**Background**

Laboratories that run liquid chromatographs need to measure compounds that glow under light at levels too low for an absorbance detector. They need a fluorescence detector: a bench module that follows the column, lights the liquid at one chosen wavelength and reads the glow at another. The maker is a small builder of analytical instruments. It wants a mid-priced module, where cost matters but steady readings come first.

**Goals**

- Excitation from 250 to 750 nm and emission from 280 to 800 nm, keyed in by the user in 1 nm steps.
- Bandwidth of 20 nm or less on both sides.
- No more than 20 µL of liquid in the light; tight at 15 bar with water, methanol, acetonitrile and ethanol.
- The flow cell comes out at the front by hand, without tools and with less than 10 N, and goes back without realignment.
- The user changes the lamp with other modules still stacked on top. With the case shut, the lamp can be aligned by at least 1 mm each way in three directions.
- The lamp goes out if its access is opened or the cell is removed.
- Leaks from the cell leave the case without reaching the electrics.

**Constraints**

- 1,000 a year. Press tools for a single sheet part are out, and assembly is by hand.
- The stack is 260 mm wide and 500 mm deep. Height is at most 270 mm; sockets, screws and tube ends may stand out by 20 mm. Mass is at most 16 kg.
- Another module of 14 kg stands on top, on feet 95 and 465 mm behind the front and 110 mm either side of the middle. Its clamp needs a 125 mm long recess in each top edge, centred 269 mm behind the front.
- Mains of 100 to 240 V through an IEC C14 inlet; BNC recorder output; RS-232 and remote contacts on D-sub 9 sockets.
- Sample tubes of 1/16 inch end at the left, ready for 10-32 unions.
- Laboratory air of 4 to 35 °C.

**Design reasoning**

## What the wavelengths ask for

Any wavelength on either side means two monochromators, not filters. The cell is viewed at 90° to the exciting beam, so that little of that beam reaches the detector. The source must be bright from the ultraviolet to 750 nm.

The other load cases are the module on top (14 kg × 9.81 / 4 = 34 N a foot, taken as 40 N), liquid pressure (taken as 20 bar) and lamp heat.

| Choice | Taken | Alternative, and why it loses |
|---|---|---|
| Source | 150 W xenon arc | Deuterium lamp: little visible light |
| Monochromator | One concave grating each | Plane grating with two mirrors: at 85% reflection the four extra mirrors leave 0.85⁴ = 52% of the light |
| Grating drive | Pinion and toothed sector | Motor directly on the shaft: 97 nm per full step, 6 nm at 1/16 step |
| Optical body | Aluminium casting | Milled from solid: a 316 × 218 × 62 mm block weighs 11.5 kg. Bolted plates: every joint can leak light |
| Lamp access | Right side | Roof: another module stands on it |

## Folding two light paths into 260 mm

The cell sits at the front, where the user needs it, and the lamp at the rear by the fan. Their axes lie 100 mm apart. With 45° between a grating's two beams, the excitation beam runs 100 / sin 45° = 141 mm from the grating before it meets the lamp's axis. A 100 mm arm is too short, so excitation has a 200 mm arm with one fold mirror. Emission needs no fold and has 100 mm.

With 600 and 1200 lines/mm, both sides spread the light by at most 8.3 nm/mm. Slits 1.8 mm wide therefore pass 15 nm. A quartz plate sends some exciting light to a photodiode, so that lamp drift can be divided out.

The housing carries the slits, gratings and fold mirror on a floor 9 mm thick, milled to 7 mm at the seats. Gratings and fold mirror have no adjusters. A grating that leans 0.1° moves the image by about 2 × 200 × 0.00175 = 0.7 mm, on a slit 10 mm high.

## Setting a grating to 1 nm

Wavelength is 3,080 nm × sin(angle) for excitation and 1,540 nm × sin(angle) for emission. Emission at 800 nm needs 31°; the drive reaches 36.75°, or 921 nm.

An 18-tooth pinion turns a sector cut to a 240-tooth pitch, a ratio of 13.3. A 200-step motor at 1/16 step then moves excitation by 0.45 nm. A spring holds the teeth on one flank, a light fork finds home and pins stop the sector at both ends.

## A cell that comes out and goes back

A quartz piece 4.5 mm square with a 1.5 mm square channel stands between two PEEK holders and PTFE gaskets. A disc spring presses the stack with about 200 N, or 200 / 14 mm² = 14 MPa on each gasket, against 2 MPa of liquid. The clamp screw bottoms on a step, so the spring sets the force and not the user's hand. Liquid rises through the cell and carries bubbles out.

The cell body slides into a milled bay with 0.2 mm of side play. A ball plunger takes up that play by pressing the body against one wall with 7.75 N. One thumb screw holds the unit. Leaks run into a sump, down a tube into a tray and out by a spout.

## A lamp changed from the side

Behind a side cover with two screws, a thumb screw releases the whole lamp unit. It slides out by its grip and unplugs itself, so the bulb is changed on the bench. It is under pressure even when cold, so the cover needs a warning, which isn't in the model yet. Two dowels, one in a hole and one in a slot, put it back.

The lamp stands on three slides, each sprung against an M8 × 1 screw that is reached through a 12 mm hole in the cover. A turn of 1.75 either way moves the cross slide by 1.75 mm. The other two ride on 41° cones and move 1.75 × tan 41° = 1.5 mm.

The lamp's enable loop passes a switch at the lamp cover, a switch at the cell and an 80 °C cut-out. A rear fan draws air in through side louvres and floor slots and out through the lamp house.

## Making a thousand a year

| Pieces | Material | Process and what it asks |
|---|---|---|
| Main, lamp and cell covers | DC01 steel, 1 mm | Cut, powder coated; main and cell covers bent, one radius each |
| Chassis, rear panel, lamp house | Galvanised DX51D, 1.2 mm | Cut and bent; threads in drawn collars |
| Bezel, door, recess fillers | ABS V0 | Moulded; bezel and door have 2.5 mm main walls and 0.6° draft; the door's finger notch has 3°, as mould halves shut there |
| Tubing covers; tray | ABS; PP | Moulded |
| Keypad | PC film, 0.3 mm | Hot formed |
| Optical housing | A356 aluminium | Sand cast with 1.5° draft and 2 mm stock, milled, painted black |
| Optics lid | 5052 aluminium, 3 mm | Laser cut, tapped, black anodised |
| Cell body, lamp stage post, carriage, optic brackets | 6061 aluminium | Milled; corners suit stock cutters |
| Sectors; pinions | C260 brass; 42CrMo4 steel | Hobbed |
| Cell holders | PEEK | Turned, then milled |
| Spring posts | 303 stainless | Turned |
| Lamp shelf | Steatite | Pressed and fired; even thickness, holes straight through |

Lamp, lamp supply, photomultiplier, gratings, lenses, steppers, bearings, fan, display, inlet and switches are bought. None of them would repay development at this volume.

## Putting it together

1. Feet, tray, rear panel, supplies and mains wiring go on the chassis.
2. The optical unit is built on the bench, closed with its lid and lowered in on four legs.
3. The lamp house follows, then the data and rear harnesses, then the bezel with its keys and display.
4. The cell is stacked, leak-tested and pushed in. The door and tubing covers follow.
5. The main cover goes on. The lamp unit enters through its side opening, and its cover closes the loop.
6. Earth is tested, the lamp aligned and the wavelengths checked.

## Checked against the brief

| Target | Verdict |
|---|---|
| 250–750 and 280–800 nm | Drive range met. Output near 250 nm to be tested, as the ozone-free bulb fades in the deep ultraviolet |
| 1 nm steps | Met by ratio, 0.45 nm at worst; evenness of microsteps to be tested |
| Bandwidth 20 nm | Met by geometry up to 490 nm, 15 nm; for excitation this also needs a bulb that gives next to no light below 245 nm, to be tested. Missed above, where light of half the set wavelength passes too. Image errors to be tested |
| 20 µL in the light | Met: 1.5 × 1.5 × 6.8 mm between the holders = 15.3 µL |
| 15 bar, four solvents | Gasket pressure is seven times that of 20 bar when new; 0.15 mm of creep would leave 11 MPa. Creep over time to be tested, and each cell to be leak-tested. Only PTFE, PEEK and quartz are wetted |
| Cell out by hand, under 10 N | Pull on the cell estimated at 4.5 N; to be tested. Missed at the door, which has to be opened first and takes about 14 N: before release its magnet must hold with less than 10 N, and whether that still keeps the door shut is to be tested. Missed at the thumb screw too: 250 N mm / 18 mm = 14 N from finger and thumb each, so its head must be over 25 mm wide |
| No realignment of the cell | To be tested: signal before and after refitting |
| Steady readings | Not shown: the photodiode corrects lamp drift only; noise and drift to be measured |
| Lamp changed under a stack | Met: the unit spans 30 to 178 mm in height, the side opening 28 to 198 mm |
| Lamp alignment 1 mm each way | Met: 1.5 mm at least |
| Lamp out when opened or cell drawn | Met by the switch loop, within 1.6 mm of plunger travel |
| Leaks kept from the electrics | Path provided; flow to be tested |
| 500 × 260, 270 high, 20 standing out | Met: 243 high; sockets stand out 14 mm, tubes 12 mm |
| 16 kg | Met: 13.9 kg |
| Module on top, clamp | Strength met with the weight shared about evenly: 40 N acts 19.5 mm from the skirt; over a 60 mm width of 1 mm sheet that is 78 MPa, against 140 MPa for DC01. Rocking on two feet gives 134 MPa, too close for a guessed width: strength and sag to be tested. Recesses missed: end wedges leave 114 mm of the 125 mm, so the cuts must grow to 136 mm |
| Mains, signals, tubes | Met, except that the 12 V supply's input range isn't given: it must be ordered for 100 to 240 V |
| Air 4 to 35 °C | To be tested: at half the fan's free 64 m³/h, 250 W warms the air by 23 K |
| 1,000 a year; mid price | No single-part press tools; not costed, which must be done before release |

Besides the changes that the table asks for, three weak spots stay open. All must be settled before release:

- One fixed 245 nm filter serves emission, and excitation has none. Above 490 nm, light of half the set wavelength can pass. A filter wheel on each side must be added to cure this, at the cost of two more drives; their room and power have to be worked out. The model doesn't have these wheels yet, and it still has the door magnet that takes about 14 N to open.
- Without grating adjusters, the light reaching the slits depends on the milled seats being square. The loss at 0.1° has to be worked out; if it is too great, adjusters must be added.
- The open door stops on its hinge lugs, which stand only about 45 N at the free edge by estimate. The buyer must say what push they have to bear.

design.py (build123d, millimetres) builds the pieces and their assembly, and ends with product, the parts list, where each made piece names the folder of its shop programs. Its other words: bodies: what moves as one, the first standing still; joins: how the copies of a body hold; joints: a tree, each at 0 in the pose drawn; stops: copies that meet at the end of a range; couples: gears, screws, belts and cables; followers: pushed along until they touch; springs: their two ends; order: each copy with the way it comes from, and how far; show: about six seconds of the product at work; bends: pressed aside as the other moves; yearly: how many are made in a year; spec: the ratings, loads, sizes and flows of such a product; harnesses: wires and cables with their ends, holds and runs, cut to length; tolerances: datums, sizes and fits that matter, by piece. Part 1 of 4:

FILE: design.py
"""HPLC fluorescence detector: xenon lamp, two grating monochromators, quartz flow cell,

The front is at x = 0 and the instrument's right side at -y. Pieces of the case are built in place.
"""
from math import acos, asin, cos, degrees, radians, sin, sqrt, tan

from build123d import *


X, Y, Z = Vector(1, 0, 0), Vector(0, 1, 0), Vector(0, 0, 1)
CUT = Mode.SUBTRACT
SIDES = (-1, 1)
CLEAR = {3: 3.4, 4: 4.5}  # clearance holes, by thread
COLLAR = {3: 1.1, 4: 1.3}  # height of an extruded, tapped collar


def about(middle, size):
    return middle - size / 2, middle + size / 2


# Case
DEPTH, HALF, SKIRT, TOP = 500, 130, 8, 243
FOOT_H, FRAME_T, COVER_T, COVER_R = 10, 1.2, 1, 1.5
FRONT = 47  # face of the chassis' front wall
DECK, BEND = FOOT_H + FRAME_T, 2 * FRAME_T
INNER, BACK = HALF - COVER_T, DEPTH - FRAME_T
FRAME_TOP = TOP - 2
LEFT_SKIRT = 38  # the left skirt clears the brake's ram
HATCH_X, HATCH_TOP, SEAM = 309, 212, 1.5
COVER_SCREWS = [(57, -1, 227.5), (491.5, -1, 227.5), (57, -1, 21.5)]  # x, side, z
COVER_SCREWS += [(x, 1, z) for x in (57, 491.5) for z in (65, 227.5)]  # left side
HATCH_SCREWS = [(402.5, -1, 22), (460.5, -1, 206.5)]
LOUVRE_L, LOUVRE_W, LOUVRE_H, LOUVRE_PITCH = 50, 5, 3, 10
LOUVRE_BANKS = [(142, -1, 212.5), (222.5, -1, 182.5)]  # x, side, z of the top one of three
LOUVRE_BANKS += [(x, 1, 112.5) for x in (142, 222.5, 303, 383.5)]  # air inlets, left side
LOUVRES = [(x, s, z - k * LOUVRE_PITCH) for x, s, z in LOUVRE_BANKS for k in range(3)]
RECESS_X, RECESS_L, RECESS_Z, RECESS_D = 269, 125, 233, 8  # takes the clamp of a stacked module
RECESS_END, RECESS_LEAN, RECESS_TAB, RECESS_DROP = 5.5, 40, 10.2, 0.5
FEET = [(x, s * 110) for x in (95, 465) for s in SIDES]

# Chassis
SIDE_TOPS = (28, LEFT_SKIRT + 12)  # of the side flanges; the lamp unit passes over the right one
OPTION_SLOT = ((-91, -28), (108, 118))
OPTION_HOLES = [(y, z) for y in (-101, -18) for z in (46.5, 128.5)]
SPARE_HOLES = [(89, 18.5), (-111, 18.5)]  # raised clear of the bend
BEZEL_SCREWS = [(111.5, 143), (-111.5, 143), (111.5, 19)]
TRAY_X, TRAY_Y, TRAY_H, TRAY_T = (20, 130), (-101, 1), 9, 1.5
SPOUT_X, SPOUT_END = (29, 41), -122
PANEL_PORT, PORT_D = (30, 205), 16
VENT_L, VENT_W = 30, 4
FLOOR_VENTS = [(x, -85 + 8 * k) for x in (400, 436) for k in range(7)] + [(x, -115 + 8 * k) for x in (180, 260) for k in range(6)]
REAR_SCREWS = [(488, y) for y in (-80, 80)]

# Rear units
FAN_AT, FAN_S, FAN_T, FAN_PITCH = (-68, 160), 80, 25, 71.5  # it blows out of the lamp house
FAN_SCREWS = [(FAN_AT[0] + a * FAN_PITCH / 2, FAN_AT[1] + b * FAN_PITCH / 2) for a in SIDES for b in SIDES]
FAN_SLOTS = [(FAN_AT[0] + s * 17, FAN_AT[1] + 6 * k) for s in SIDES for k in range(-5, 6)]
INLET_AT, INLET_CUT, INLET_PITCH = (96, 110), (27.5, 47.5), 40  # IEC 60320 C14, with a T 4 A fuse
INLET_SCREWS = [(INLET_AT[0] + s * INLET_PITCH / 2, INLET_AT[1]) for s in SIDES]
# Each pole of the inlet's switch has a sprung plunger in a stem of the rocker, which tips a see-saw contact blade; depths count from the rocker's pivot
ROCKER_Z, ROCKER_TILT, ROCKER_HEEL, TRUNNION, POLES = 2, 9, (8.2, 3), (1.6, 15), [s * 3.2 for s in SIDES]
STEM_W, STEM_L, CLICK_D, CLICK_L, CLICK_SEAT = 4.2, 10.5, 2.5, 7, 0.5
CLICK_WIRE, CLICK_RATE, CLICK_FREE = 0.3, 1, 8
BLADE_L, BLADE_W, BLADE_T, BLADE_TILT, BLADE_EAR, FULCRUM, CONTACT_X, TERMINAL_H = 14, 3.4, 0.8, 8, (3.2, 5), 14, 6, 3
CLICK_REACH = (FULCRUM * cos(radians(BLADE_TILT)) - BLADE_T - CLICK_D / 2) / cos(radians(ROCKER_TILT + BLADE_TILT))  # to the centre of the plunger's nose
EARTH_AT, BNC_AT, BNC_D = (100, 165), (62, 205), 9.5
BNC_LOCK_T = 0.5
DATA_PORTS, DSUB_CUT, DSUB_PITCH = [(22, 220), (22, 195)], (19.4, 11), 25  # D-sub 9: RS-232 and remote contacts
DSUB_POSTS = [(y + s * DSUB_PITCH / 2, z) for y, z in DATA_PORTS for s in SIDES]
LOCK_T, EARTH_FACES = 0.9, (BACK, BACK - 4.1)  # the inlet's earth has the first nut to itself; the covers are bare at their screws
PSU_AT, PSU_SIZE, PSU_PITCH, TERMINAL_PITCH = (408, 97), (78, 51, 28), 55, 7.62
PSU_SCREWS = [(PSU_AT[0] + s * PSU_PITCH / 2, PSU_AT[1]) for s in SIDES]
BALLAST_AT, BALLAST_SIZE, BALLAST_PITCH = (426, 32), (100, 64, 110), (80, 48)
BALLAST_SCREWS = [(BALLAST_AT[0] + a * BALLAST_PITCH[0] / 2, BALLAST_AT[1] + b * BALLAST_PITCH[1] / 2) for a in SIDES for b in SIDES]
BALLAST_MAINS, BALLAST_ENABLE = (35, 20), (-38, 0)

# Bezel, door and tubing covers
DRAFT, WALL = 0.6, 2.5
SHUT, ROOT = 3, WALL / 2  # lean of the edges at which a mould's halves shut on each other; radius of inside corners
SLOPE = tan(radians(DRAFT))
BROW, JAMB, CHEEK, ROOM, CHANNEL = 150, 19, 24, 117.5, 120
FLANGE_X = FRONT - WALL
HINGE, DOOR_D, DOOR_Z, DOOR_OPEN = (11, -125), 17, (13.2, 149.3), 114
HINGE_D, HINGE_FITS, HINGE_PINS = 4, (3.9, 4.1), (14, 20)  # the lower pin is pressed into the door; the upper one drops in, and lifts out
HINGE_PLAY, DOOR_SILL = HINGE_D + 0.2, (HINGE[1] + 9, DOOR_Z[0] - 1.2)  # beside the hinge lug the door steps down to the sill
DOOR_RIBS, HINGE_BOSS, HINGE_WASHER, HINGE_TOP = (47, 81, 115), 10, 0.8, BROW + 6  # the door turns on a washer, clear of the sill
HINGE_WEBS = ((1, 4), (6.5, HINGE_BOSS))
EJECTOR_MARKS, MARK_D = [(-112, z) for z in (23, 55, 73, 89, 107, 139)], 8
GUSSET_Y, GUSSET_Z, GUSSET = -58, 84, (18, 4, 1.2)  # length, height, thickness
FINGER_Z, FINGER_W = 98, 22
CATCH, STRIKE, STRIKE_HOLE, STRIKE_SINK, STRIKE_BOSS = (123.4, 81), (9, 14, 2), 2.7, 5.2, 6
STRIP_X, STRIP_W, STRIP_T, STRIP_Z, ARCH_W, ARCH_TOP = 35.4, 22, 2, (5.1, TOP), 16, 26
STRIP_D, STRIP_ROOT = HALF - CHANNEL - 0.3, 0.8
DIMPLE_D, DIMPLE_DEEP, DIMPLE_PITCH, DIMPLE_ROWS, DIMPLE_TOP = 4, 0.3, 5, 41, 233
BARBS_Z, BARB_X, BARB_DEPTHS, BARB = (40, 210), 8.1, (12.4, 12.6), 0.6
PASSAGE_X, PASSAGE_Z = (26.5, FLANGE_X - 0.5), (10.8, 33)
KEY_ROWS, KEY_PITCH, KEY_SIZE, KEY_RISE = (182.5, 167.5), 16, (13.5, 11), 0.7
KEYS = [((6.5 - k) * KEY_PITCH, z) for z in KEY_ROWS for k in range(14)]
KEYPAD_W, KEYPAD_Z, KEYPAD_T, KEYPAD_SEAT = 229, (152.5, 197.5), 0.3, 0.5
KEY_BOARD_X, KEY_BOARD, KEY_BOARD_Z = 9.5, (226, 45), 178.5
KEY_SCREWS = [(k * 3 * KEY_PITCH, sum(KEY_ROWS) / 2) for k in range(-2, 3)]
PANE_Z, PANE_T, MASK_T, LCD_WINDOW = 198, 3, 0.25, (156, 18)
LCD_X, LCD_Z, LCD_PITCH = 14.6, 220, (175, 26.5)  # 40 x 2 characters
LCD_SCREWS = [(a * LCD_PITCH[0] / 2, LCD_Z + b * LCD_PITCH[1] / 2) for a in SIDES for b in SIDES]
PCB_T = 1.6

# Optical unit
LEG_H = 60
BASE = DECK + LEG_H  # heights of the housing count from here
FLOOR, SEAT, BOSS_H, BEAM, RIM = 9, 7, 13, 40, 62
AXIS = BASE + BEAM
CELL, RELAY = (86, 51), 45  # cell to slit
EX_ARM, EM_ARM, DEVIATION = 200, 100, 45  # 600 and 1200 lines/mm: 8.3 nm/mm on both sides
LAMP = (412, -49)
SLIT = (1.8, 10)  # 15 nm
EX_PIVOT, EM_PIVOT = (CELL[0] + RELAY + EX_ARM, CELL[1]), (CELL[0], CELL[1] - RELAY - EM_ARM)
FOLD_ARM = (CELL[1] - LAMP[1]) / sin(radians(DEVIATION))
FOLD = (EX_PIVOT[0] - FOLD_ARM * cos(radians(DEVIATION)), LAMP[1])
ENTRY = (FOLD[0] + EX_ARM - FOLD_ARM, LAMP[1])
SPLITTER, FILTER = (CELL[0] + RELAY + 35, CELL[1]), (CELL[0], -25)
EM_OUT = Pos(*EM_PIVOT) * Rot(Z=90 - DEVIATION)
PMT = tuple((EM_OUT * Pos(EM_ARM + 25, 0)).position)[:2]
DRIVES = [Pos(*EX_PIVOT) * Rot(Z=180 + DEVIATION / 2), Pos(*EM_PIVOT) * Rot(Z=90 - DEVIATION / 2)]  # x bisects the beams
MONITOR_Y = SPLITTER[1] + SPLITTER[0] - CELL[0] - RELAY  # the monitor's slit is the exit slit's mirror image, and passes the same band
SLITS = [Pos(*ENTRY) * Rot(Z=180), Pos(CELL[0] + RELAY, CELL[1]), Pos(CELL[0], CELL[1] - RELAY) * Rot(Z=270), EM_OUT * Pos(EM_ARM, 0) * Rot(Z=180),
         Pos(SPLITTER[0], MONITOR_Y) * Rot(Z=270)]
OPTIC_D, MIRROR_T, PLATE_T = 20, 3, 1
OPTICS = [Pos(*FOLD) * Rot(Z=180 + DEVIATION / 2) * Pos(MIRROR_T, 0), Pos(*SPLITTER) * Rot(Z=225) * Pos(PLATE_T, 0), Pos(*FILTER) * Rot(Z=90)]
FOOT_HOLES = [(9, s * 6) for s in SIDES]
BRACKET_T, SLIT_T = 1.5, 0.5
# Optics are cemented on milled seats that stand square within 0.1 degree: the image keeps within 2 mm of the slit's middle
MOUNT_X, MOUNT_W, MOUNT_H, MOUNT_T, MOUNT_WINDOW = (-1, 14), 24, BEAM - SEAT + 12, 3, 16
MOUNT_SCREW, MOUNT_PINS, DOWEL_D = (9, 0), [(9, s * 7.5) for s in SIDES], 3
FACE = FRONT + FRAME_T
OUTLINE = [(46.5, -122), (113, -122), (198, -37), (198, -80), (299, -80), (299, -34), (362, 29), (362, 90), (200, 90), (194, 96), (131, 96), (111, 76), (46.5, 76)]
ARM_X, ARM_Y = (310, 362), (-109, -96)  # an arm of the casting carries the lamp unit on its milled outer face
CHAMBERS = [[(132, 25), (205, 25), (205, -73), (288.6, -73), (288.6, -34.4), (355, 32), (355, 83), (132, 83)],  # excitation
            [(58, 5), (58, -115), (110, -115), (178.5, -46.5), (127, 5)],  # emission
            [(127, 18), (185, -40), (198, -27), (198, 18)],
            [(30, 20), (119, 20), (119, 64), (30, 64)]]  # cell bay
CAST_DRAFT, STOCK, CORNER = 1.5, 2, 7.5
ARM = [(279, -80), (ARM_X[0], ARM_Y[0] - STOCK), (ARM_X[1], ARM_Y[0] - STOCK), (ARM_X[1], ARM_Y[1]), (315, ARM_Y[1])]
BAY_X, BAY_Y = 121, (18, 66.2)
BAY = (Pos(BAY_X - 50, sum(BAY_Y) / 2), 100, BAY_Y[1] - BAY_Y[0])  # place, length, width
SUMP, DRAIN, DRAIN_D = (Pos(77, 39.5), (46, 33), 5), (62, 31), 6
DRAIN_LEG, DRAIN_R, DRAIN_BEND, DRAIN_RUN = 10, 12, 70, 29
NOTCH_W, NOTCH_L, NOTCH_Z = 12, 26, BEAM - 8
LEGS = [(70, -107), (145, 76), (346, 74), (330, sum(ARM_Y) / 2)]
LID_SCREWS = [(53.5, -100), (53.5, -30), (60, 71), (126, 78), (240, 86.5), (358.5, 74), (332, 4), (294, -70), (230, -76.5), (201.5, 21.5), (150, -80), (125, 11)]
TUBE_LOCK, MONITOR_LOCK = (294.5, LAMP[1]), (SPLITTER[0], MONITOR_Y + 5.5)
TUBE_X, TUBE_SEAT, TUBE_D, CONDENSER_X, CONDENSER_D = 291, 16, 30, 359, 25
MONITOR_D, MONITOR_L = 10, 20
LID_T, SEAL_T, SEAL_GAP, LID_SPACER = 3, 3, 2, 4.5  # spacers in the foam set its squeeze
LID = BASE + RIM + SEAL_GAP + LID_T
PMT_D, PMT_HOLE, SOCKET_D, SOCKET_Z = 28.5, 31, 32.2, 49  # 28 mm side-on tube, base JEDEC B11-88: 32.2 +- 0.5 across, seated 49 from the cathode's middle
PMT_BASE_H, PMT_FACING = 20, Rot(Z=90 - DEVIATION)  # the base lies within the 49; light enters on the side of its key, which is turned to the exit slit
SHIELD_D, SHIELD_BORE, SHIELD_H, SHIELD_FLANGE, SHIELD_LOCK, KEYWAY = 41, 33, 40, (56, 3), 34, 0.8
SHIELD_STEP, SHIELD_THROAT, SHIELD_SPIGOT = AXIS + SOCKET_Z - PMT_BASE_H - LID, PMT_HOLE, (33, 2.5)  # the base stands on the step; the spigot traps light at the lid
CORD, GROOVE_R, GROOVE_Z = 2.5, SOCKET_D / 2 + 2, about(26.5, 3.15)  # the socket's O-ring is squeezed by 20%
SHIELD_SCREWS = [(24 * cos(radians(a)), 24 * sin(radians(a))) for a in (0, 120, 240)]
BOARD_AT, BOARD, BOARD_RISE = (267, 44), (120, 84), 12
CAN_AT, CAN = (-40.5, -6), (16.5, 3.6, 0.2)  #: side, height, wall
BOARD_HOLES = [(a * 55, b * 37) for a in SIDES for b in SIDES]

# Grating drive
MODULE, SECTOR_TEETH, PINION_TEETH, BACKLASH = 0.5, 240, 18, 0.03
TOOTH = 360 / SECTOR_TEETH
SECTOR = (-27.5 * TOOTH, 3.5 * TOOTH)  # edges, from the grating's normal
SWING, PARKED = (-1.5, 36.75), 6  # 0 is the zero order and home; 850 nm of excitation is at 16, 900 nm of emission at 36
PITCH_R, CENTRES = MODULE * SECTOR_TEETH / 2, MODULE * (SECTOR_TEETH + PINION_TEETH) / 2
BEARING, TABLE_Z, SECTOR_Z, SECTOR_T = (6, 13, 5), 15.5, 18.5, 3
GRATING = (26, 6)
CRADLE_X, CRADLE_H, CRADLE_T, LEDGE = (-10, 11), 29, 2.5, BEAM - GRATING[0] / 2 - SECTOR_Z - SECTOR_T
TABLE_HOLES = [(6, s * 6) for s in SIDES]
MOTOR_PILOT, MOTOR_SHAFT, PINION_W = 22, (5, 24), 8
MOTOR_SCREWS = [(CENTRES + a * 15.5, b * 15.5) for a in SIDES for b in SIDES]  # NEMA 17
STOP_R, STOP_D = 48, 4
STOPS = [Rot(Z=a + e + s * degrees(asin(STOP_D / 2 / STOP_R))) * Pos(STOP_R, 0) for a, e, s in zip(SWING, SECTOR, SIDES)]
SENSOR, SENSOR_SCREW, SENSOR_STUB = Rot(Z=SECTOR[0]) * Pos(PITCH_R, 0), (1, 12), 10
EAR = Rot(Z=72) * Pos(19, 0)
POST_D, POST_PIN, POST_H, HOOK_H = 4, 3, 6.5, 4.5
RETURN_WIRE, RETURN_D, RETURN_COILS, RETURN_FREE, RETURN_SPAN = 0.5, 5, 36, 26.5, 42
EAR_HOOK = (Rot(Z=PARKED) * EAR).position + Z * (SECTOR_Z - HOOK_H)
ANCHOR = (EAR_HOOK.X + sqrt(RETURN_SPAN**2 - (28 - EAR_HOOK.Y) ** 2 - (FLOOR + HOOK_H - EAR_HOOK.Z) ** 2), 28)

# Flow cell unit
CAP_X, CAP_Y, CAP_Z = 27, (-8, 67), (54, 148)
THUMB, THUMB_HEAD, THUMB_CHAMFER, THUMB_L, THUMB_THREAD = (10.5, 106), (18, 8), 0.7, 28, 20
BUSHES, BUSH_HOLE = [(25.5, 71), (45.5, 71)], 11  # inlet, outlet
# The body bottoms on the bay's milled end, and the cover bears on the end of its tongue
BODY_X, BODY_Y, BODY_Z, TONGUE, LEAD_IN = (70, BAY_X), (BAY_Y[0], 66), (SEAT - BEAM, 20.5), (CAP_X + COVER_T, 58), 3
# A ball plunger, set flush and held by thread lock, presses the body against the emission side of the bay
BALL_M, BALL_L, BALL_D, BALL_STROKE = 4, 9, 2.5, 0.8
BALL_PRESSED = BALL_STROKE - (BAY_Y[1] - BODY_Y[1])
BODY_R = CORNER + 1  # the body's nose lifts the ball, and clears the corners of the bay
SPACER_D, CAP_SEAL, CAP_LINER = 7.1, 1, 5  # the seal stands so far round the cover; the liner is so wide
CELL_SWITCH, TRIP_W = (58, -1.2), 8  # a tab of the cover presses this switch of the lamp's enable loop
CELL_SWITCH_SCREWS = [(CELL_SWITCH[0] + s * 5.15, CELL_SWITCH[1] - s * 11.1) for s in SIDES]
TONGUE_SCREWS = [(38, z) for z in (95, 125)]
QUARTZ, CHANNEL_W, QUARTZ_L = 4.5, 1.5, 8  # 12 uL lie in the beam
GASKET_T, SQUEEZE = 0.5, 0.09
HOLDER_Z = QUARTZ_L / 2 + GASKET_T - SQUEEZE  # floor of the holder's pocket, from the beam
STACK_D, STACK_END, NOSE_Z, PORT_Z, PORT_FLOOR, DUCT_D = 19, 14.5, 3.4, 10, 1.8, 0.8
PORT_THREAD, POCKET_LEAD = PORT_FLOOR + 1.5, 0.25
KEY_Y, KEY_L, KEY_TOP = 6.8, 35, 13  # a pin keys both holders; leaks drain through the like hole opposite
DISC = (9.2, 18, 0.45, 0.65)  # bore, outside, thickness, fitted height: 200 N, or 15 MPa on the gaskets, and still 160 N after 0.15 of creep
CLAMP_Z = STACK_END + DISC[3]  # the step on which the clamp screw bottoms
CLAMP_M, CLAMP_H, CLAMP_PINS, CLAMP_NOSE = 22, 5.3, 12, (20.7, 1.6)
LENS_D, LENS_SEAT, WINDOW_D = 10, 14, 8
FITTING_L, FERRULE_L = 26, 3.5

ADJUST_Z, ADJUST_HOLE, SLIDE_HOLE = {"focus": 111, "lift": 76, "cross": 41}, 12, 13
ADJUST_M, ADJUST_TRAVEL, CONE, CONE_TIP, CONE_AT = 8, 1.75, 41, 0.8, 2.7
STAGE_Y, STAGE_PLATE, STAGE_EAR = (ARM_Y[0] - 10, ARM_Y[0]), ((374, 473), (30, 165)), ((328, 380), about(BASE + RIM / 2, 60))
STAGE_THUMB, STAGE_PINS = (341, BASE + RIM / 2), [(354, BASE + RIM / 2 + s * 20) for s in SIDES]
GRIP_AT, GRIP_SLOT = (LAMP[0], 147), (60, 20)
PLUG_AT, PLUG_POLES, PLUG_NOSE, PLUG_PITCH = (466, 85), 30, (12, 20), 58  # pushed home, the unit plugs itself into the lamp supply
PLUG_Y, PILLARS = STAGE_Y[1] + LEG_H, [(PLUG_AT[0], PLUG_AT[1] + s * PLUG_PITCH / 2) for s in SIDES]
SLIDE_T, SLIDE_PLAY, GUIDE_D, RAMP = 5.9, 0.1, 5, 1.5
SLIDE_TRAVEL = ADJUST_TRAVEL * tan(radians(CONE))
FOCUS_Y, LIFT_Y, LIFT_FACE = (STAGE_Y[1] + k * SLIDE_T for k in range(3))
CARRIAGE_Y = LIFT_FACE + ADJUST_TRAVEL + 0.05
FOCUS_GUIDES = [(385, 111), (447, 111), (385, 37)]
LIFT_GUIDES = [(LAMP[0], z) for z in (61, 91)]
ROD_L, CARRIAGE_BORE, CARRIAGE_RODS = 30, GUIDE_D + 0.03, [(LAMP[0] + s * 11, ADJUST_Z["cross"]) for s in SIDES]
CARRIAGE_L, CARRIAGE_W, CARRIAGE_H, POCKET = ROD_L - 2 * (CARRIAGE_Y - LIFT_FACE), 35, 20, (7.5, 12)
CARRIAGE_SLOT = 0.8  # the second rod runs in a slot
PUSH_WIRE, PUSH_D, PUSH_COILS, PUSH_FREE = 0.7, 7, 8, 18.5  # 10 N together
# The hooks of these springs bear on the far sides of their posts, 2.8 beyond the span
PULL_WIRE, PULL_D, PULL_COILS, PULL_FREE, PULL_SPAN = 1.2, 7.5, 30, 47, 62  # 43 N on the focus slide
LIFT_WIRE, LIFT_D, LIFT_COILS, LIFT_FREE = 0.6, 5, 34, 28  # 6.6 N on each side of the lift slide
PUSH_L = POCKET[1] + CARRIAGE_Y - LIFT_FACE
FOCUS_HOOKS = [(378 + run, 126) for run in (0, sqrt(PULL_SPAN**2 - SLIDE_T**2))]
LIFT_HOOKS = [(LAMP[0] + s * 24, 48 + run) for run in (0, sqrt(RETURN_SPAN**2 - SLIDE_T**2)) for s in SIDES]
FOCUS_PLATE, FOCUS_EAR = ((378, 455), (30, 119)), (about(FOCUS_HOOKS[1][0], 10), (110, 131))
LIFT_PLATE, LIFT_EAR = (about(LAMP[0], CARRIAGE_W), (31, 99)), (about(LAMP[0], 58), (LIFT_HOOKS[2][1] - 5, 99))
SHELF_Z, SHELF_T = ADJUST_Z["cross"] + CARRIAGE_H / 2, 5
SHELF_SCREWS = [(LAMP[0], y) for y in (-86, -76)]
LAMP_HALF = AXIS - SHELF_Z - SHELF_T  # arc to the end of a ferrule
REFLECTOR, REFLECTOR_SET = Pos(LAMP[0] + 25 + MIRROR_T, LAMP[1], SHELF_Z + SHELF_T), 1.5  # it rides with the lamp, and is focused in slots
HOUSE_X, HOUSE_Y, HOUSE_TOP = 366, -8, 218
HOUSE_FEET, HOUSE_REAR = [(x, -18) for x in (385, 470)], (-18, 190)
HOUSE_VENTS = [(y, 30 + 8 * k) for y in (-85, -45) for k in range(4)]
LEAD_PORT = (484, FAN_AT[1])
SWITCH_AT, SWITCH_T, PLUNGER = (-120, 165), 10.3, (6.3, 9)  # y, z of the cover switch; its plunger's place and pressed height
PLUNGER_TRAVEL = 1.6  # from free to pressed; it changes over at 1
SWITCH_SCREWS = [(SWITCH_AT[0] + s * 5.15, SWITCH_AT[1] + s * 11.1) for s in SIDES]
TRIP_X, TRIP_Z = CELL_SWITCH[0] - PLUNGER[1], BASE - SWITCH_T / 2
CUTOUT_AT = (-60, 185)
CUTOUT_SCREWS = [(CUTOUT_AT[0] + s * 12, CUTOUT_AT[1]) for s in SIDES]


# ---- Features that many pieces share

def at(point, z=Z, x=None):
    """The place at a point, with its z axis along z."""
    return Location(Plane(point, x_dir=x, z_dir=z))


def xy(place):
    return place.position.X, place.position.Y


def block(xs, ys, zs, mode=Mode.ADD):
    with Locations([tuple(sum(span) / 2 for span in (xs, ys, zs))]):
        Box(*(abs(b - a) for a, b in (xs, ys, zs)), mode=mode)


def pegs(points, along, d, length, mode=Mode.ADD):
    with Locations([at(p, along) for p in points]):
        Cylinder(d / 2, length, align=(Align.CENTER, Align.CENTER, Align.MIN), mode=mode)


def holes(points, along, d, depth):
    pegs(points, along, d, depth, CUT)


def drilled(points, along, d, depth, core=None):
    """Blind holes that end in the drill's point; with core, tapped to depth and drilled 3 further."""
    r, end = (core or d) / 2, depth + 3 * bool(core)
    tool = turned((0, 0), (d / 2, 0), (d / 2, depth), *[(r, depth), (r, end)] * bool(core), (0, end + r * tan(radians(20))))
    with Locations([at(p, along) for p in points]):
        add(tool, mode=CUT)


def turned(*profile):
    """A body of revolution about z, from its (radius, z) corners."""
    with BuildPart(mode=Mode.PRIVATE) as part:
        with BuildSketch(Plane.XZ):
            Polygon(*profile, align=None)
        revolve(axis=Axis.Z)
    return part.part


def ring(bore, outside, height):
    return turned((bore / 2, 0), (outside / 2, 0), (outside / 2, height), (bore / 2, height))


def drafted(xs, ys, zs, axis=0, r=0, mode=Mode.ADD, draft=DRAFT):
    """A block that has its size at the first limit on the axis, and narrows by the draft toward the second."""
    spans = [xs, ys, zs]
    (start, end), u, v = spans[axis], spans[(axis + 1) % 3], spans[(axis + 2) % 3]
    way, across = (X, Y, Z)[axis], (X, Y, Z)[(axis + 1) % 3]
    middle = way * start + across * sum(u) / 2 + way.cross(across) * sum(v) / 2
    with BuildPart(mode=Mode.PRIVATE) as prism:
        with BuildSketch():
            Rectangle(abs(u[1] - u[0]), abs(v[1] - v[0]))
        extrude(amount=abs(end - start), taper=draft)
        if r:
            fillet(prism.edges().group_by(Axis.Z)[1], r)
    add(at(middle, way * (end - start), across) * prism.part, mode=mode)


def hollow(xs, ys, zs, r=ROOT):
    """Cuts a drafted pocket that is open at the first x, with round corners and a round foot to its walls."""
    with BuildPart(mode=Mode.PRIVATE) as room:
        drafted(xs, ys, zs)
        fillet([e for e in room.edges() if abs(e.center().X - xs[0]) > r], r)
    add(room.part, mode=CUT)


def flange(start, end, toward, out, reach, t, r=None, angle=90):
    """A bend and its leg on an edge of a sheet's inner face; reach counts from the sheet's outer face."""
    r, start = r or t, Vector(start)
    leg = Vector(cos(radians(angle)), sin(radians(angle))) * (reach - r - t)
    with BuildSketch(Plane(start, x_dir=out, z_dir=out.cross(toward))) as section:
        with BuildLine():
            inner, outer = (CenterArc((0, r), radius, -90, angle) for radius in (r, r + t))
            Line(inner @ 0, outer @ 0)
            Polyline(inner @ 1, inner @ 1 + leg, outer @ 1 + leg, outer @ 1)
        make_face()
    extrude(section.sketch, (Vector(end) - start).length, dir=Vector(end) - start)


def collars(spots, t):
    """Extruded, tapped collars: (point on the face that they rise from, way, thread)."""
    for point, way, m in spots:
        pegs([point], way, m + t, COLLAR[m])
        holes([Vector(point) - way * t], way, m, t + COLLAR[m])


def vents(points, normal, along):
    with BuildSketch(*[Plane(p, x_dir=along, z_dir=normal) for p in points]) as slots:
        SlotOverall(VENT_L, VENT_W)
    extrude(slots.sketch, FRAME_T, mode=CUT)


def side_point(x, side, z, inset=0):
    return x, side * (HALF - inset), z


# ---- Sheet metal
# Covers, chassis and rear panel are too large to tumble: their cut edges are brushed to 0.2 in the flat, and are drawn square

CHASSIS_COLLARS = ([((x, y, DECK), Z, 4) for x, y in FEET] + [((FACE, y, z), X, 4) for y, z in BEZEL_SCREWS]
                   + [(side_point(*p, COVER_T + FRAME_T), Y * -p[1], 4) for p in COVER_SCREWS + HATCH_SCREWS[:1] if p[0] < 450])
REAR_COLLARS = ([((x, y, DECK + FRAME_T), Z, 4) for x, y in REAR_SCREWS] + [((BACK, y, z), -X, 3) for y, z in INLET_SCREWS]
                + [(side_point(*p, COVER_T + FRAME_T), Y * -p[1], 4) for p in COVER_SCREWS if p[0] > 450])
HOUSE_COLLARS = ([((x, y, DECK + FRAME_T), Z, 4) for x, y in HOUSE_FEET] + [((BACK - FRAME_T, *HOUSE_REAR), -X, 4)]
                 + [((HOUSE_X + FRAME_T, y, z), X, 3) for y, z in SWITCH_SCREWS[:1] + CUTOUT_SCREWS]
                 + [(side_point(*HATCH_SCREWS[1], COVER_T + FRAME_T), Y, 4)])


def make_chassis(formed=True):
    t, w, x0 = FRAME_T, INNER - BEND, FRONT + BEND
    with BuildPart() as part:
        block((x0, DEPTH), (-w, w), (FOOT_H, DECK))
        flange((x0, -w + 1, DECK), (x0, w - 1, DECK), Z, -X, FRAME_TOP - FOOT_H, t)
        block((FRONT, FACE), (-w, w), (FOOT_H + BEND + 2, FRAME_TOP))
        for s, height in zip(SIDES, SIDE_TOPS):
            flange((67, s * w, DECK), (DEPTH, s * w, DECK), Z, Y * s, height - FOOT_H, t)
            flange((FACE, s * w, FOOT_H + BEND + 2), (FACE, s * w, FRAME_TOP - 3), X, Y * s, 19, t)
        block((FRONT, FRONT + 6), (TRAY_Y[0] - 1, TRAY_Y[1] + 1), (FOOT_H, DECK + TRAY_H + 1), CUT)
        block((FRONT, FACE), *OPTION_SLOT, CUT)
        block((FRONT, FACE), (BAY_Y[0] - 0.4, BAY_Y[1] + 0.4), (BASE + SEAT - 0.4, BASE + RIM), CUT)
        block((FRONT, FACE), about(CAP_Y[0] + COVER_T / 2, 4), about(TRIP_Z, TRIP_W + 2), CUT)
        holes([(FRONT, y, z) for y, z in OPTION_HOLES + SPARE_HOLES + [THUMB]], X, CLEAR[4], t)
        holes([(FRONT, *PANEL_PORT)], X, PORT_D, t)
        holes([(x, y, FOOT_H) for x, y in LEGS + HOUSE_FEET + REAR_SCREWS + BALLAST_SCREWS], Z, CLEAR[4], t)
        holes([(x, y, FOOT_H) for x, y in PSU_SCREWS], Z, CLEAR[3], t)
        vents([(x, y, FOOT_H) for x, y in FLOOR_VENTS], Z, X)
        if formed:
            collars(CHASSIS_COLLARS, t)
    return part.part


def make_rear_panel(formed=True):
    t, w = FRAME_T, INNER - BEND
    with BuildPart() as part:
        block((BACK, DEPTH), (-w, w), (DECK + BEND, FRAME_TOP))
        flange((BACK, -w, DECK + BEND), (BACK, w, DECK + BEND), -X, -Z, 19, t)
        for s, top in zip(SIDES, SIDE_TOPS):
            flange((BACK, s * w, top + 0.5), (BACK, s * w, FRAME_TOP - 3), -X, Y * s, 18, t)
        for place, size in ((INLET_AT, INLET_CUT), *[(p, DSUB_CUT) for p in DATA_PORTS]):
            block((BACK, DEPTH), *map(about, place, size), CUT)
        for places, d in ((FAN_SCREWS, 6), ([HOUSE_REAR], CLEAR[4]), ([EARTH_AT], 4), ([BNC_AT], BNC_D + 0.2), (DSUB_POSTS, 3.1)):
            holes([(BACK, y, z) for y, z in places], X, d, t)
        vents([(BACK, y, z) for y, z in FAN_SLOTS], X, Y)
        if formed:
            collars(REAR_COLLARS, t)
    return part.part


def make_lamp_house(formed=True):
    t, y = FRAME_T, HOUSE_Y - FRAME_T
    x0, x1, z0, z1 = HOUSE_X + BEND, BACK - BEND, DECK + BEND, HOUSE_TOP - BEND
    with BuildPart() as part:
        block((x0, x1), (y, HOUSE_Y), (z0, z1))
        flange((x0, y, z0 + 1), (x0, y, z1 - 1), -Y, -X, INNER + HOUSE_Y - 0.4, t)
        flange((x1, y, z0 + 4), (x1, y, z1 - 1), -Y, X, 17, t)
        flange((x0 + 1, y, z0), (478, y, z0), -Y, -Z, 17, t)
        flange((x0 + 1, y, z1), (x1 - 1, y, z1), -Y, Z, INNER + HOUSE_Y - BEND, t)
        block((x0 + 1, BACK - 0.3), (BEND - INNER, y - 5), (HOUSE_TOP - t, HOUSE_TOP))  # the roof reaches the rear panel, so that the fan draws from below
        flange((x0 + 1, BEND - INNER, HOUSE_TOP - t), (478, BEND - INNER, HOUSE_TOP - t), -Z, -Y, 20, t)
        block((HOUSE_X - 1, x0), (-INNER, -119), (z0, SIDE_TOPS[0] + 1), CUT)  # clears the chassis' flange
        block((HOUSE_X - 1, x0), (-INNER, STAGE_Y[1] + 1), about(BASE + RIM / 2, RIM + 2), CUT)  # for the lamp unit's ear
        block(about(PLUG_AT[0], 18), (y, HOUSE_Y), about(PLUG_AT[1], PLUG_POLES + 18), CUT)
        holes([(HOUSE_X, LAMP[1], AXIS)], X, TUBE_D - 2, t)
        holes([(HOUSE_X, *SWITCH_SCREWS[1])], X, 5, t)  # the switch swings about its other screw, to set its travel
        holes([(LEAD_PORT[0], y, LEAD_PORT[1])], Y, PORT_D, t)
        vents([(HOUSE_X, *p) for p in HOUSE_VENTS], X, Y)
        if formed:
            collars(HOUSE_COLLARS, t)
    return part.part


def make_main_cover(formed=True):
    t, w = COVER_T, HALF - COVER_R - COVER_T
    with BuildPart() as part:
        block((FRONT, DEPTH), (-w, w), (TOP - t, TOP))
        for s, foot in zip(SIDES, (SKIRT, LEFT_SKIRT)):
            flange((FRONT, s * w, TOP - t), (DEPTH, s * w, TOP - t), -Z, Y * s, TOP - foot, t, COVER_R)
            block(about(RECESS_X, RECESS_L), (s * HALF, s * (HALF - RECESS_D)), (RECESS_Z, TOP), CUT)
        block((HATCH_X - SEAM, DEPTH), (-HALF, -INNER), (SKIRT, HATCH_TOP + SEAM), CUT)
        for p in COVER_SCREWS:
            holes([side_point(*p)], Y * -p[1], 5, t)
        for inset, mode in ((t, Mode.ADD), (0, CUT)) if formed else ():  # louvres: pressed inward, open at the top
            with Locations([at(side_point(x, s, z, inset), -Z, X * s) for x, s, z in LOUVRES]):
                Wedge(LOUVRE_L, LOUVRE_H, LOUVRE_W, LOUVRE_H, 0, LOUVRE_L - LOUVRE_H, 0, align=(Align.CENTER, Align.MIN, Align.CENTER), mode=mode)
    return part.part


def make_recess_plate():  # welded in, as no brake forms a tab across the cover's bend
    """The side's face is y = 0, the recess' foot z = 0."""
    t, xs = COVER_T, about(0, RECESS_L - 2 * RECESS_END)
    with BuildPart() as part:
        block(xs, (t, 2 * t), (-12, -RECESS_DROP))
        flange(*[(x, 2 * t, -RECESS_DROP) for x in xs], Y, Z, RECESS_TAB + COVER_R + t, t, COVER_R, RECESS_LEAN)
    return part.part


def make_lamp_cover():
    with BuildPart() as part:
        block((HATCH_X, DEPTH), (-HALF, -INNER), (SKIRT, HATCH_TOP))
        fillet(part.edges().filter_by(Axis.Y), 1)
        holes([side_point(*p) for p in HATCH_SCREWS], Y, 5, COVER_T)
        holes([(LAMP[0], -HALF, z) for z in ADJUST_Z.values()], Y, ADJUST_HOLE, COVER_T)
    return part.part


def make_cover_tongue():  # tucks behind the main cover and backs the seam
    with BuildPart() as part:
        block((HATCH_X - 8, HATCH_X + 14), (-INNER, COVER_T - INNER), (33, 201))
        fillet(part.edges().filter_by(Axis.Y), 3)
    return part.part


def make_cell_cover():
    t, x = COVER_T, CAP_X + COVER_T
    (y0, y1), (z0, z1) = ((a + 2 * t, b - 2 * t) for a, b in (CAP_Y, CAP_Z))
    with BuildPart() as part:
        block((CAP_X, x), (y0, y1), (z0, z1))
        for y, z, s in zip((y0, y1), (z0, z1), SIDES):
            flange((x, y, z0), (x, y, z1), X, Y * s, FRONT - CAP_X - SEAL_GAP, t)
            flange((x, y0, z), (x, y1, z), X, Z * s, FRONT - CAP_X - SEAL_GAP, t)
        block((FRONT - SEAL_GAP, TRIP_X), (CAP_Y[0], CAP_Y[0] + t), about(TRIP_Z, TRIP_W))
        holes([(CAP_X, *THUMB)], X, SPACER_D, t)
        holes([(CAP_X, *p) for p in BUSHES], X, BUSH_HOLE, t)
        holes([(sx, CAP_Y[1], sz) for sx, sz in TONGUE_SCREWS], -Y, CLEAR[3], t)
    return part.part


def make_cell_seal():  # stuck on the front wall; the cover's rim sinks into it
    xs = (FRONT - SEAL_T, FRONT)
    with BuildPart() as part:
        block(xs, (CAP_Y[0] - CAP_SEAL, CAP_Y[1] + CAP_SEAL), (CAP_Z[0] - CAP_SEAL, BROW - 0.5))
        block(xs, (BAY_Y[0] - 0.4, BAY_Y[1] + 0.1), (CAP_Z[0] + 8, BASE + RIM), CUT)
        block(xs, (CAP_Y[0] - CAP_SEAL, CAP_Y[0] + COVER_T + 0.5), about(TRIP_Z, TRIP_W + 1), CUT)
        holes([(xs[0], *THUMB)], X, SPACER_D + 0.9, SEAL_T)
    return part.part


LINER_X = (CAP_X + COVER_T, FRONT - SEAL_T)


def make_cell_liner():  # black foam that shuts the cover's corners
    with BuildPart() as part:
        for inset, mode in ((COVER_T, Mode.ADD), (COVER_T + CAP_LINER, CUT)):
            block(LINER_X, *[(a + inset, b - inset) for a, b in (CAP_Y, CAP_Z)], mode)
        block(LINER_X, (TONGUE[1], CAP_Y[1]), [AXIS + z for z in BODY_Z], CUT)
    return part.part


def make_strike_plate(drilled=True):
    with BuildPart() as part:
        block(about(0, STRIKE[0]), about(0, STRIKE[1]), (-STRIKE[2], 0))
        chamfer(part.edges().filter_by(Axis.Z), 1)
        if drilled:
            CounterSinkHole(STRIKE_HOLE / 2, STRIKE_SINK / 2, counter_sink_angle=90)
    return part.part


def bracket(width, height, t):
    """An angle whose upright has its outer face at x = 0, and whose foot points to +x."""
    with BuildPart() as part:
        block((2 * t, 14), about(0, width), (0, t))
        flange(*[(2 * t, y, t) for y in about(0, width)], Z, -X, height, t)
        holes([(x, y, 0) for x, y in FOOT_HOLES], Z, CLEAR[3], t)
    return part.part


def make_slit():
    with BuildPart() as part:
        add(bracket(26, RIM - SEAT - 1, SLIT_T))
        block((0, SLIT_T), about(0, SLIT[0]), about(BEAM - SEAT, SLIT[1]), CUT)
    return part.part


def make_reflector_bracket():  # it also shades the fan's slots from the arc
    return bracket(40, LAMP_HALF + 27, BRACKET_T)


def lid_sheet(t, screw, tube, front):
    with BuildPart() as part:
        with BuildSketch() as shape:
            Polygon(*[(max(x, front), y) for x, y in OUTLINE], align=None)
            fillet(shape.vertices(), 5)
            with Locations(PMT):
                Circle(tube / 2, mode=CUT)
            with Locations(LID_SCREWS):
                Circle(screw / 2, mode=CUT)
        extrude(amount=t)
    return part.part


def make_optics_lid(tapped=True):
    with BuildPart() as part:
        add(lid_sheet(LID_T, CLEAR[3], SHIELD_SPIGOT[0] + 0.3, FACE + 0.5))
        holes([(BOARD_AT[0] + x, BOARD_AT[1] + y, 0) for x, y in BOARD_HOLES], Z, 4.2, LID_T)
        if tapped:
            holes([(PMT[0] + x, PMT[1] + y, 0) for x, y in SHIELD_SCREWS], Z, 3, LID_T)
    return part.part


def make_lid_seal():  # its front edge presses on the chassis' wall
    return lid_sheet(SEAL_T, LID_SPACER, PMT_HOLE, FACE - 0.6)


# ---- Mouldings

def tubing_channel(side, mode=Mode.ADD):
    """Its floor has draft toward the back, and its cheek toward the side."""
    floor, out = CHANNEL + SLOPE * (FRONT - CHEEK), 30
    with BuildSketch(Plane.XY.offset(-out)) as section:
        Polygon((FRONT, side * CHANNEL), (CHEEK, side * floor), (CHEEK - SLOPE * out, side * (floor + out)), (FRONT, side * (floor + out)), align=None)
        fillet(section.vertices().sort_by_distance((CHEEK, side * floor))[0], ROOT / 2)  # clears the tubing cover's leg
    extrude(section.sketch, TOP + 2 * out, mode=mode)


def bezel_windows(side):
    """For the tubing cover's barbs, and for the tubes on the left or the tray's spout on the right."""
    ys = (side * (ROOM - 1), side * (CHANNEL + 1))
    return [(about(STRIP_X, 2 * BARB_X + 0.2), ys, about(z, 6)) for z in BARBS_Z] + [(PASSAGE_X if side > 0 else (PASSAGE_X[0], FRONT), ys, PASSAGE_Z)]

def make_bezel(pivots=True):
    ceiling, notch = BROW + SLOPE * (FLANGE_X - JAMB), (CAP_Y[0] - CAP_SEAL - 0.5, CAP_Y[1] + CAP_SEAL + 0.5)
    with BuildPart() as part:
        drafted((FRONT, 0), about(0, 2 * (HALF + SLOPE * (FRONT - CHEEK))), (SKIRT, TOP))
        with BuildPart(mode=CUT) as bay:
            drafted((-1, FLANGE_X), about(0, 2 * (ROOM + SLOPE * (FLANGE_X + 1))), (DECK - SLOPE * (FLANGE_X + 1), BROW + SLOPE * (FLANGE_X + 1)))
            _, corners, back = bay.edges().group_by(Axis.X)
            fillet(back + corners.group_by(Axis.Z)[-1], ROOT)
        drafted((-1, JAMB), (-HALF - 5, HALF + 5), (DOOR_Z[0] - HINGE_WASHER - 0.15, ceiling + SLOPE * (JAMB + 1)), mode=CUT)  # the door's room
        drafted((-1, JAMB), (ROOM, HALF + 5), (0, 14), mode=CUT)  # the sill ends short of both sides
        drafted((-1, JAMB), (-121, -ROOM), (0, 14), mode=CUT)
        block((-1, 2), (-HALF, HALF), (0, 14), CUT)
        block((-1, 5.5), (-HALF - 1, -119), (0, 14), CUT)  # hinge lug
        hollow((FRONT, PANE_T + WALL), (-ROOM, ROOM), (BROW + WALL, TOP - WALL))  # room for the display
        hollow((FRONT, WALL), (-ROOM, ROOM), (BROW + WALL, PANE_Z - WALL))  # and for the keys
        for s in SIDES:
            tubing_channel(s, CUT)
            hollow((FRONT, WALL), (s * CHANNEL, s * (HALF - 2)), (BROW + WALL, TOP - WALL))
            for zs in [(15, 72), (90, BROW - 2)] if s > 0 else [(15, 80), (82, BROW - 2)]:
                hollow((JAMB, JAMB + WALL), (s * CHANNEL, s * (HALF - WALL)), zs, ROOT / 2)
            for window in bezel_windows(s):
                block(*window, CUT)
        with BuildSketch(Plane.YZ.offset(FRONT)):  # the back flange's opening, with three screw lugs
            Polygon((-ROOM - 1, DECK), (TRAY_Y[1] + 1.5, DECK), (TRAY_Y[1] + 1.5, 18.5), (116, 18.5), (116, 146), (notch[1], 146), (notch[1], BROW),
                    (notch[0], BROW), (notch[0], 146), (-116, 146), (-116, PASSAGE_Z[1]), (-ROOM - 1, PASSAGE_Z[1]), align=None)
            with Locations([(y + 3 * (1 if y > 0 else -1), z + 3 * (1 if z > 80 else -1)) for y, z in BEZEL_SCREWS]):
                RectangleRounded(22, 22, 6, mode=CUT)
            with Locations(BEZEL_SCREWS):
                Circle(2.5)
            with Locations(SPARE_HOLES[0]):
                Circle(3)
        extrude(amount=-WALL - ROOT, mode=CUT)
        for root, down in (((FLANGE_X, GUSSET_Y, BROW), -Z), ((FLANGE_X, -ROOM, GUSSET_Z), Y)):  # gussets of the back flange
            with BuildSketch(Plane(root, x_dir=-X, z_dir=down.cross(X))):
                Polygon((0, -1), (GUSSET[0], -1), (GUSSET[0], -0.3), (0, GUSSET[1] if down.Z else ROOM - 116), align=None)
            extrude(amount=GUSSET[2] / 2, both=True)
        block((0, KEYPAD_SEAT), about(0, KEYPAD_W + 0.4), (KEYPAD_Z[0] - 0.2, PANE_Z), CUT)
        block((0, PANE_T + MASK_T), about(0, KEYPAD_W + 0.4), (PANE_Z - 0.2, TOP), CUT)
        block((0, PANE_T + WALL), *map(about, (0, LCD_Z), LCD_WINDOW), CUT)
        holes([(0, y, z) for y, z in KEYS], X, 9, WALL)
        for places, x0, x1 in ((KEY_SCREWS, WALL, KEY_BOARD_X), (LCD_SCREWS, PANE_T + WALL, LCD_X)):
            with Locations([at((x0, y, z), X) for y, z in places]):
                Cone(3 + SLOPE * (x1 - x0), 3, x1 - x0, align=(Align.CENTER, Align.CENTER, Align.MIN))
            holes([(x1, y, z) for y, z in places], -X, 2.3, KEY_BOARD_X - WALL)
        drafted((CHEEK - 1, CHEEK + STRIKE_BOSS), (CHANNEL - 1, CATCH[0] + 3), about(CATCH[1], STRIKE_BOSS), 1)  # boss of the strike plate
        block((JAMB, JAMB + STRIKE[2]), (ROOM, CATCH[0] + STRIKE[0] / 2 + 0.2), about(CATCH[1], STRIKE[1] + 0.4), CUT)
        holes([(JAMB, *CATCH)], X, 2, 12)
        drafted((WALL, HINGE[0] + 5), (1 - HALF, 1 - CHANNEL), (BROW + 1, HINGE_TOP))  # seat of the upper hinge pin
        if pivots:
            holes([(*HINGE, 0)], Z, HINGE_PLAY, HINGE_TOP + 1)
    return part.part


def finger_notch(mode=Mode.ADD):  # in the door's free edge
    drafted((DOOR_D, WALL), (HALF - 4, HALF + 20), about(FINGER_Z, FINGER_W), mode=mode, draft=SHUT)


def make_door(pivots=True):
    (z0, z1), w, step = DOOR_Z, HALF - 0.1, DOOR_SILL
    with BuildPart() as part:
        for inset, x, mode in ((0, 0, Mode.ADD), (WALL, WALL, CUT)):
            with BuildPart(mode=mode) as shell:
                with BuildSketch(Plane.YZ.offset(DOOR_D)):
                    Polygon((inset - w, z0 + inset), (step[0] + inset, z0 + inset), (step[0] + 3 * inset, step[1] + inset), (w - inset, step[1] + inset),
                            (w - inset, z1 - inset), (inset - w, z1 - inset), align=None)
                extrude(amount=x - DOOR_D, taper=DRAFT)
                if inset:
                    fillet(shell.edges() - shell.edges().group_by(Axis.X)[-1], ROOT)
        for z in DOOR_RIBS:
            drafted((WALL, 8), (1 - w, w - 1), about(z, 1.5))
            drafted((WALL, DOOR_D - 2), (1 - w, 5 - w), about(z, 1.5))
        for z, s in zip(DOOR_Z, SIDES):  # each hinge pin passes two webs
            for web in HINGE_WEBS:
                drafted((WALL, HINGE[0] + 4.5), (1 - w, HINGE[1] + 4.5), [z - s * deep for deep in web])
        drafted((WALL, JAMB - 0.2), (CATCH[0] - 4.6, w - 1), about(CATCH[1], 9.2), r=4)  # the magnet's boss
        with Locations(at((WALL, *CATCH), X)):
            Cone(2.2, 2.4, DOOR_D - WALL, align=(Align.CENTER, Align.CENTER, Align.MIN), mode=CUT)
        holes([(JAMB - 3, *CATCH)], X, 6.1, 3)
        finger_notch(CUT)
        holes([(WALL, *p) for p in EJECTOR_MARKS], -X, MARK_D, 0.2)
        if pivots:
            holes([(*HINGE, z0 - 1)], Z, HINGE_FITS[0], HINGE_BOSS + 2)
            holes([(*HINGE, z1)], -Z, HINGE_FITS[1], HINGE_BOSS - 1.5)
    return part.part


def strip_notches(mode=Mode.ADD):
    for z in (*BARBS_Z, CATCH[1]):
        drafted(about(0, STRIP_W + 4), (STRIP_D, STRIP_T), about(z, 9), 1, mode=mode, draft=SHUT)


def make_tubing_cover():
    """Its face lies on y = 0, and its legs point to +y."""
    ball = (DIMPLE_D**2 / 4 + DIMPLE_DEEP**2) / (2 * DIMPLE_DEEP)
    with BuildPart() as part:
        drafted(about(0, STRIP_W), (STRIP_D, 0), (0, TOP + 5), 1)
        with BuildPart(mode=CUT) as inside:
            drafted(about(0, STRIP_W - 2 * STRIP_T), (STRIP_D, STRIP_T), (0, TOP + 5), 1)
            fillet(inside.edges().group_by(Axis.Y)[0].filter_by(Axis.Z), STRIP_ROOT)
        drafted(about(0, 2 * STRIP_W), (STRIP_D, 0), STRIP_Z, 1, mode=Mode.INTERSECT, draft=SHUT)  # the ends
        strip_notches(CUT)
        with BuildSketch(Plane.XZ):
            SlotOverall(2 * ARCH_TOP, ARCH_W, rotation=90)
        extrude(amount=-STRIP_T, mode=CUT)
        for s in SIDES:
            for z, deep in zip(BARBS_Z, BARB_DEPTHS):
                drafted((s * (BARB_X - 1.6), s * BARB_X), (STRIP_T, deep + 7), about(z, 5), 1)
                with BuildSketch(Plane.XY.offset(z)):
                    Polygon((s * (BARB_X - 1), deep - 1), (s * (BARB_X + BARB), deep + BARB), (s * (BARB_X - 1), deep + 5), align=None)  # its 45 degree back lets go at about 10 N
                extrude(amount=2, both=True)
        with BuildPart(mode=Mode.PRIVATE) as dimple:
            Sphere(ball, arc_size1=60, align=None)
        with Locations([at((k * DIMPLE_PITCH, DIMPLE_DEEP - ball, DIMPLE_TOP - row * DIMPLE_PITCH), Y) for k in (-1, 0, 1) for row in range(DIMPLE_ROWS)]):
            add(dimple.part, mode=CUT)
    return part.part


FILLER_T, FILLER_H, WEDGE_H = 1.8, TOP - COVER_T - RECESS_Z - 0.4, TOP - RECESS_Z - 0.1
TAB_BACK = 2 * COVER_T + COVER_R * (1 - 1 / cos(radians(RECESS_LEAN))) + RECESS_DROP * tan(radians(RECESS_LEAN))  # the plate's back, run on to z = 0


def make_recess_filler():
    """A strip behind the recess plate, with a wedge in each end. The side's face is y = 0, the recess' foot z = 0."""
    h, lean, end = FILLER_H, tan(radians(RECESS_LEAN)), RECESS_L / 2 - 0.1
    inner = end - RECESS_END + 0.2
    with BuildPart() as part:
        with BuildSketch(Plane.YZ):
            Polygon(*[(TAB_BACK + z * lean + d, z) for d, z in ((0, 1.2), (FILLER_T, 1.2), (FILLER_T, h), (0, h))], align=None)
        extrude(amount=end, both=True)
        for s in SIDES:
            rear = [(s * x, TAB_BACK + z * lean + FILLER_T, z) for x in (inner, end) for z in (0, h)]
            face = [(s * (inner + 0.15), 0, 0.1), (s * (end - 0.15), 0, 0.1), (s * (end - 0.15), 0, WEDGE_H), (s * (end - 1.2), 0, WEDGE_H)]
            ConvexPolyhedron(rear + face, align=Align.NONE)
    return part.part


def tray_rim():
    (x0, x1), (y0, y1), nose = TRAY_X, TRAY_Y, 20
    with BuildSketch() as rim:
        Polygon((x0, y0), (x1, y0), (x1, y1), (x0 + nose, y1), (x0, y1 - nose), align=None)
        fillet(rim.vertices(), 3)
    return rim.sketch


def tray_spout():
    drafted(SPOUT_X, (SPOUT_END, TRAY_Y[0] + TRAY_T), (DECK + TRAY_H, DECK), 2, draft=SHUT)


def make_drip_tray():
    rim, y0 = Pos(0, 0, DECK + TRAY_H) * tray_rim(), TRAY_Y[0]
    inside = offset(rim, -TRAY_T)
    with BuildPart() as part:
        tray_spout()
        block(SPOUT_X, (SPOUT_END, y0 + TRAY_T), (DECK + TRAY_H - 2, DECK + TRAY_H), CUT)
        extrude(rim, -TRAY_H, taper=1)
        extrude(inside, TRAY_T - TRAY_H, taper=1, mode=CUT)
        drafted((SPOUT_X[0] + TRAY_T, SPOUT_X[1] - TRAY_T), (SPOUT_END - 1, y0 + 3), (DECK + TRAY_H, DECK + TRAY_T), 2, mode=CUT, draft=SHUT)
    return part.part


def keypad_form(lift):
    """The keypad's face, or with lift = -KEYPAD_T its back, as a solid that stands on z = -2."""
    with BuildPart() as part:
        block(about(0, KEYPAD_W), about(0, KEYPAD_Z[1] - KEYPAD_Z[0]), (-2, KEYPAD_T + lift))
        with BuildSketch(Plane.XY.offset(KEYPAD_T + lift)):
            with Locations([(-y, z - sum(KEYPAD_Z) / 2) for y, z in KEYS]):
                RectangleRounded(KEY_SIZE[0] + 0.8 * lift, KEY_SIZE[1] + 0.8 * lift, 1.5 + 0.4 * lift)
        extrude(amount=KEY_RISE, taper=45)
    return part.part


def make_keypad():
    with BuildPart() as part:
        add(keypad_form(0))
        add(keypad_form(-KEYPAD_T), mode=CUT)
    return part.part


def make_display_pane(t=PANE_T):
    with BuildPart() as part:
        block(about(0, KEYPAD_W), (PANE_Z, TOP - 0.3), (0, t))
    return part.part


def make_display_mask():  # black adhesive film that bonds the smoked pane
    with BuildPart() as part:
        add(make_display_pane(MASK_T))
        block(*map(about, (0, LCD_Z), LCD_WINDOW), (0, MASK_T), CUT)
    return part.part


def make_main_board():
    with BuildPart() as part:
        block(about(0, BOARD[0]), about(0, BOARD[1]), (0, PCB_T))
        holes([(x, y, 0) for x, y in BOARD_HOLES], Z, 3.2, PCB_T)
    return part.part


def make_key_board():
    with BuildPart() as part:
        block(about(0, KEY_BOARD[0]), about(0, KEY_BOARD[1]), (0, PCB_T))
        holes([(-y, z - KEY_BOARD_Z, 0) for y, z in KEY_SCREWS], Z, 3.2, PCB_T)
    return part.part
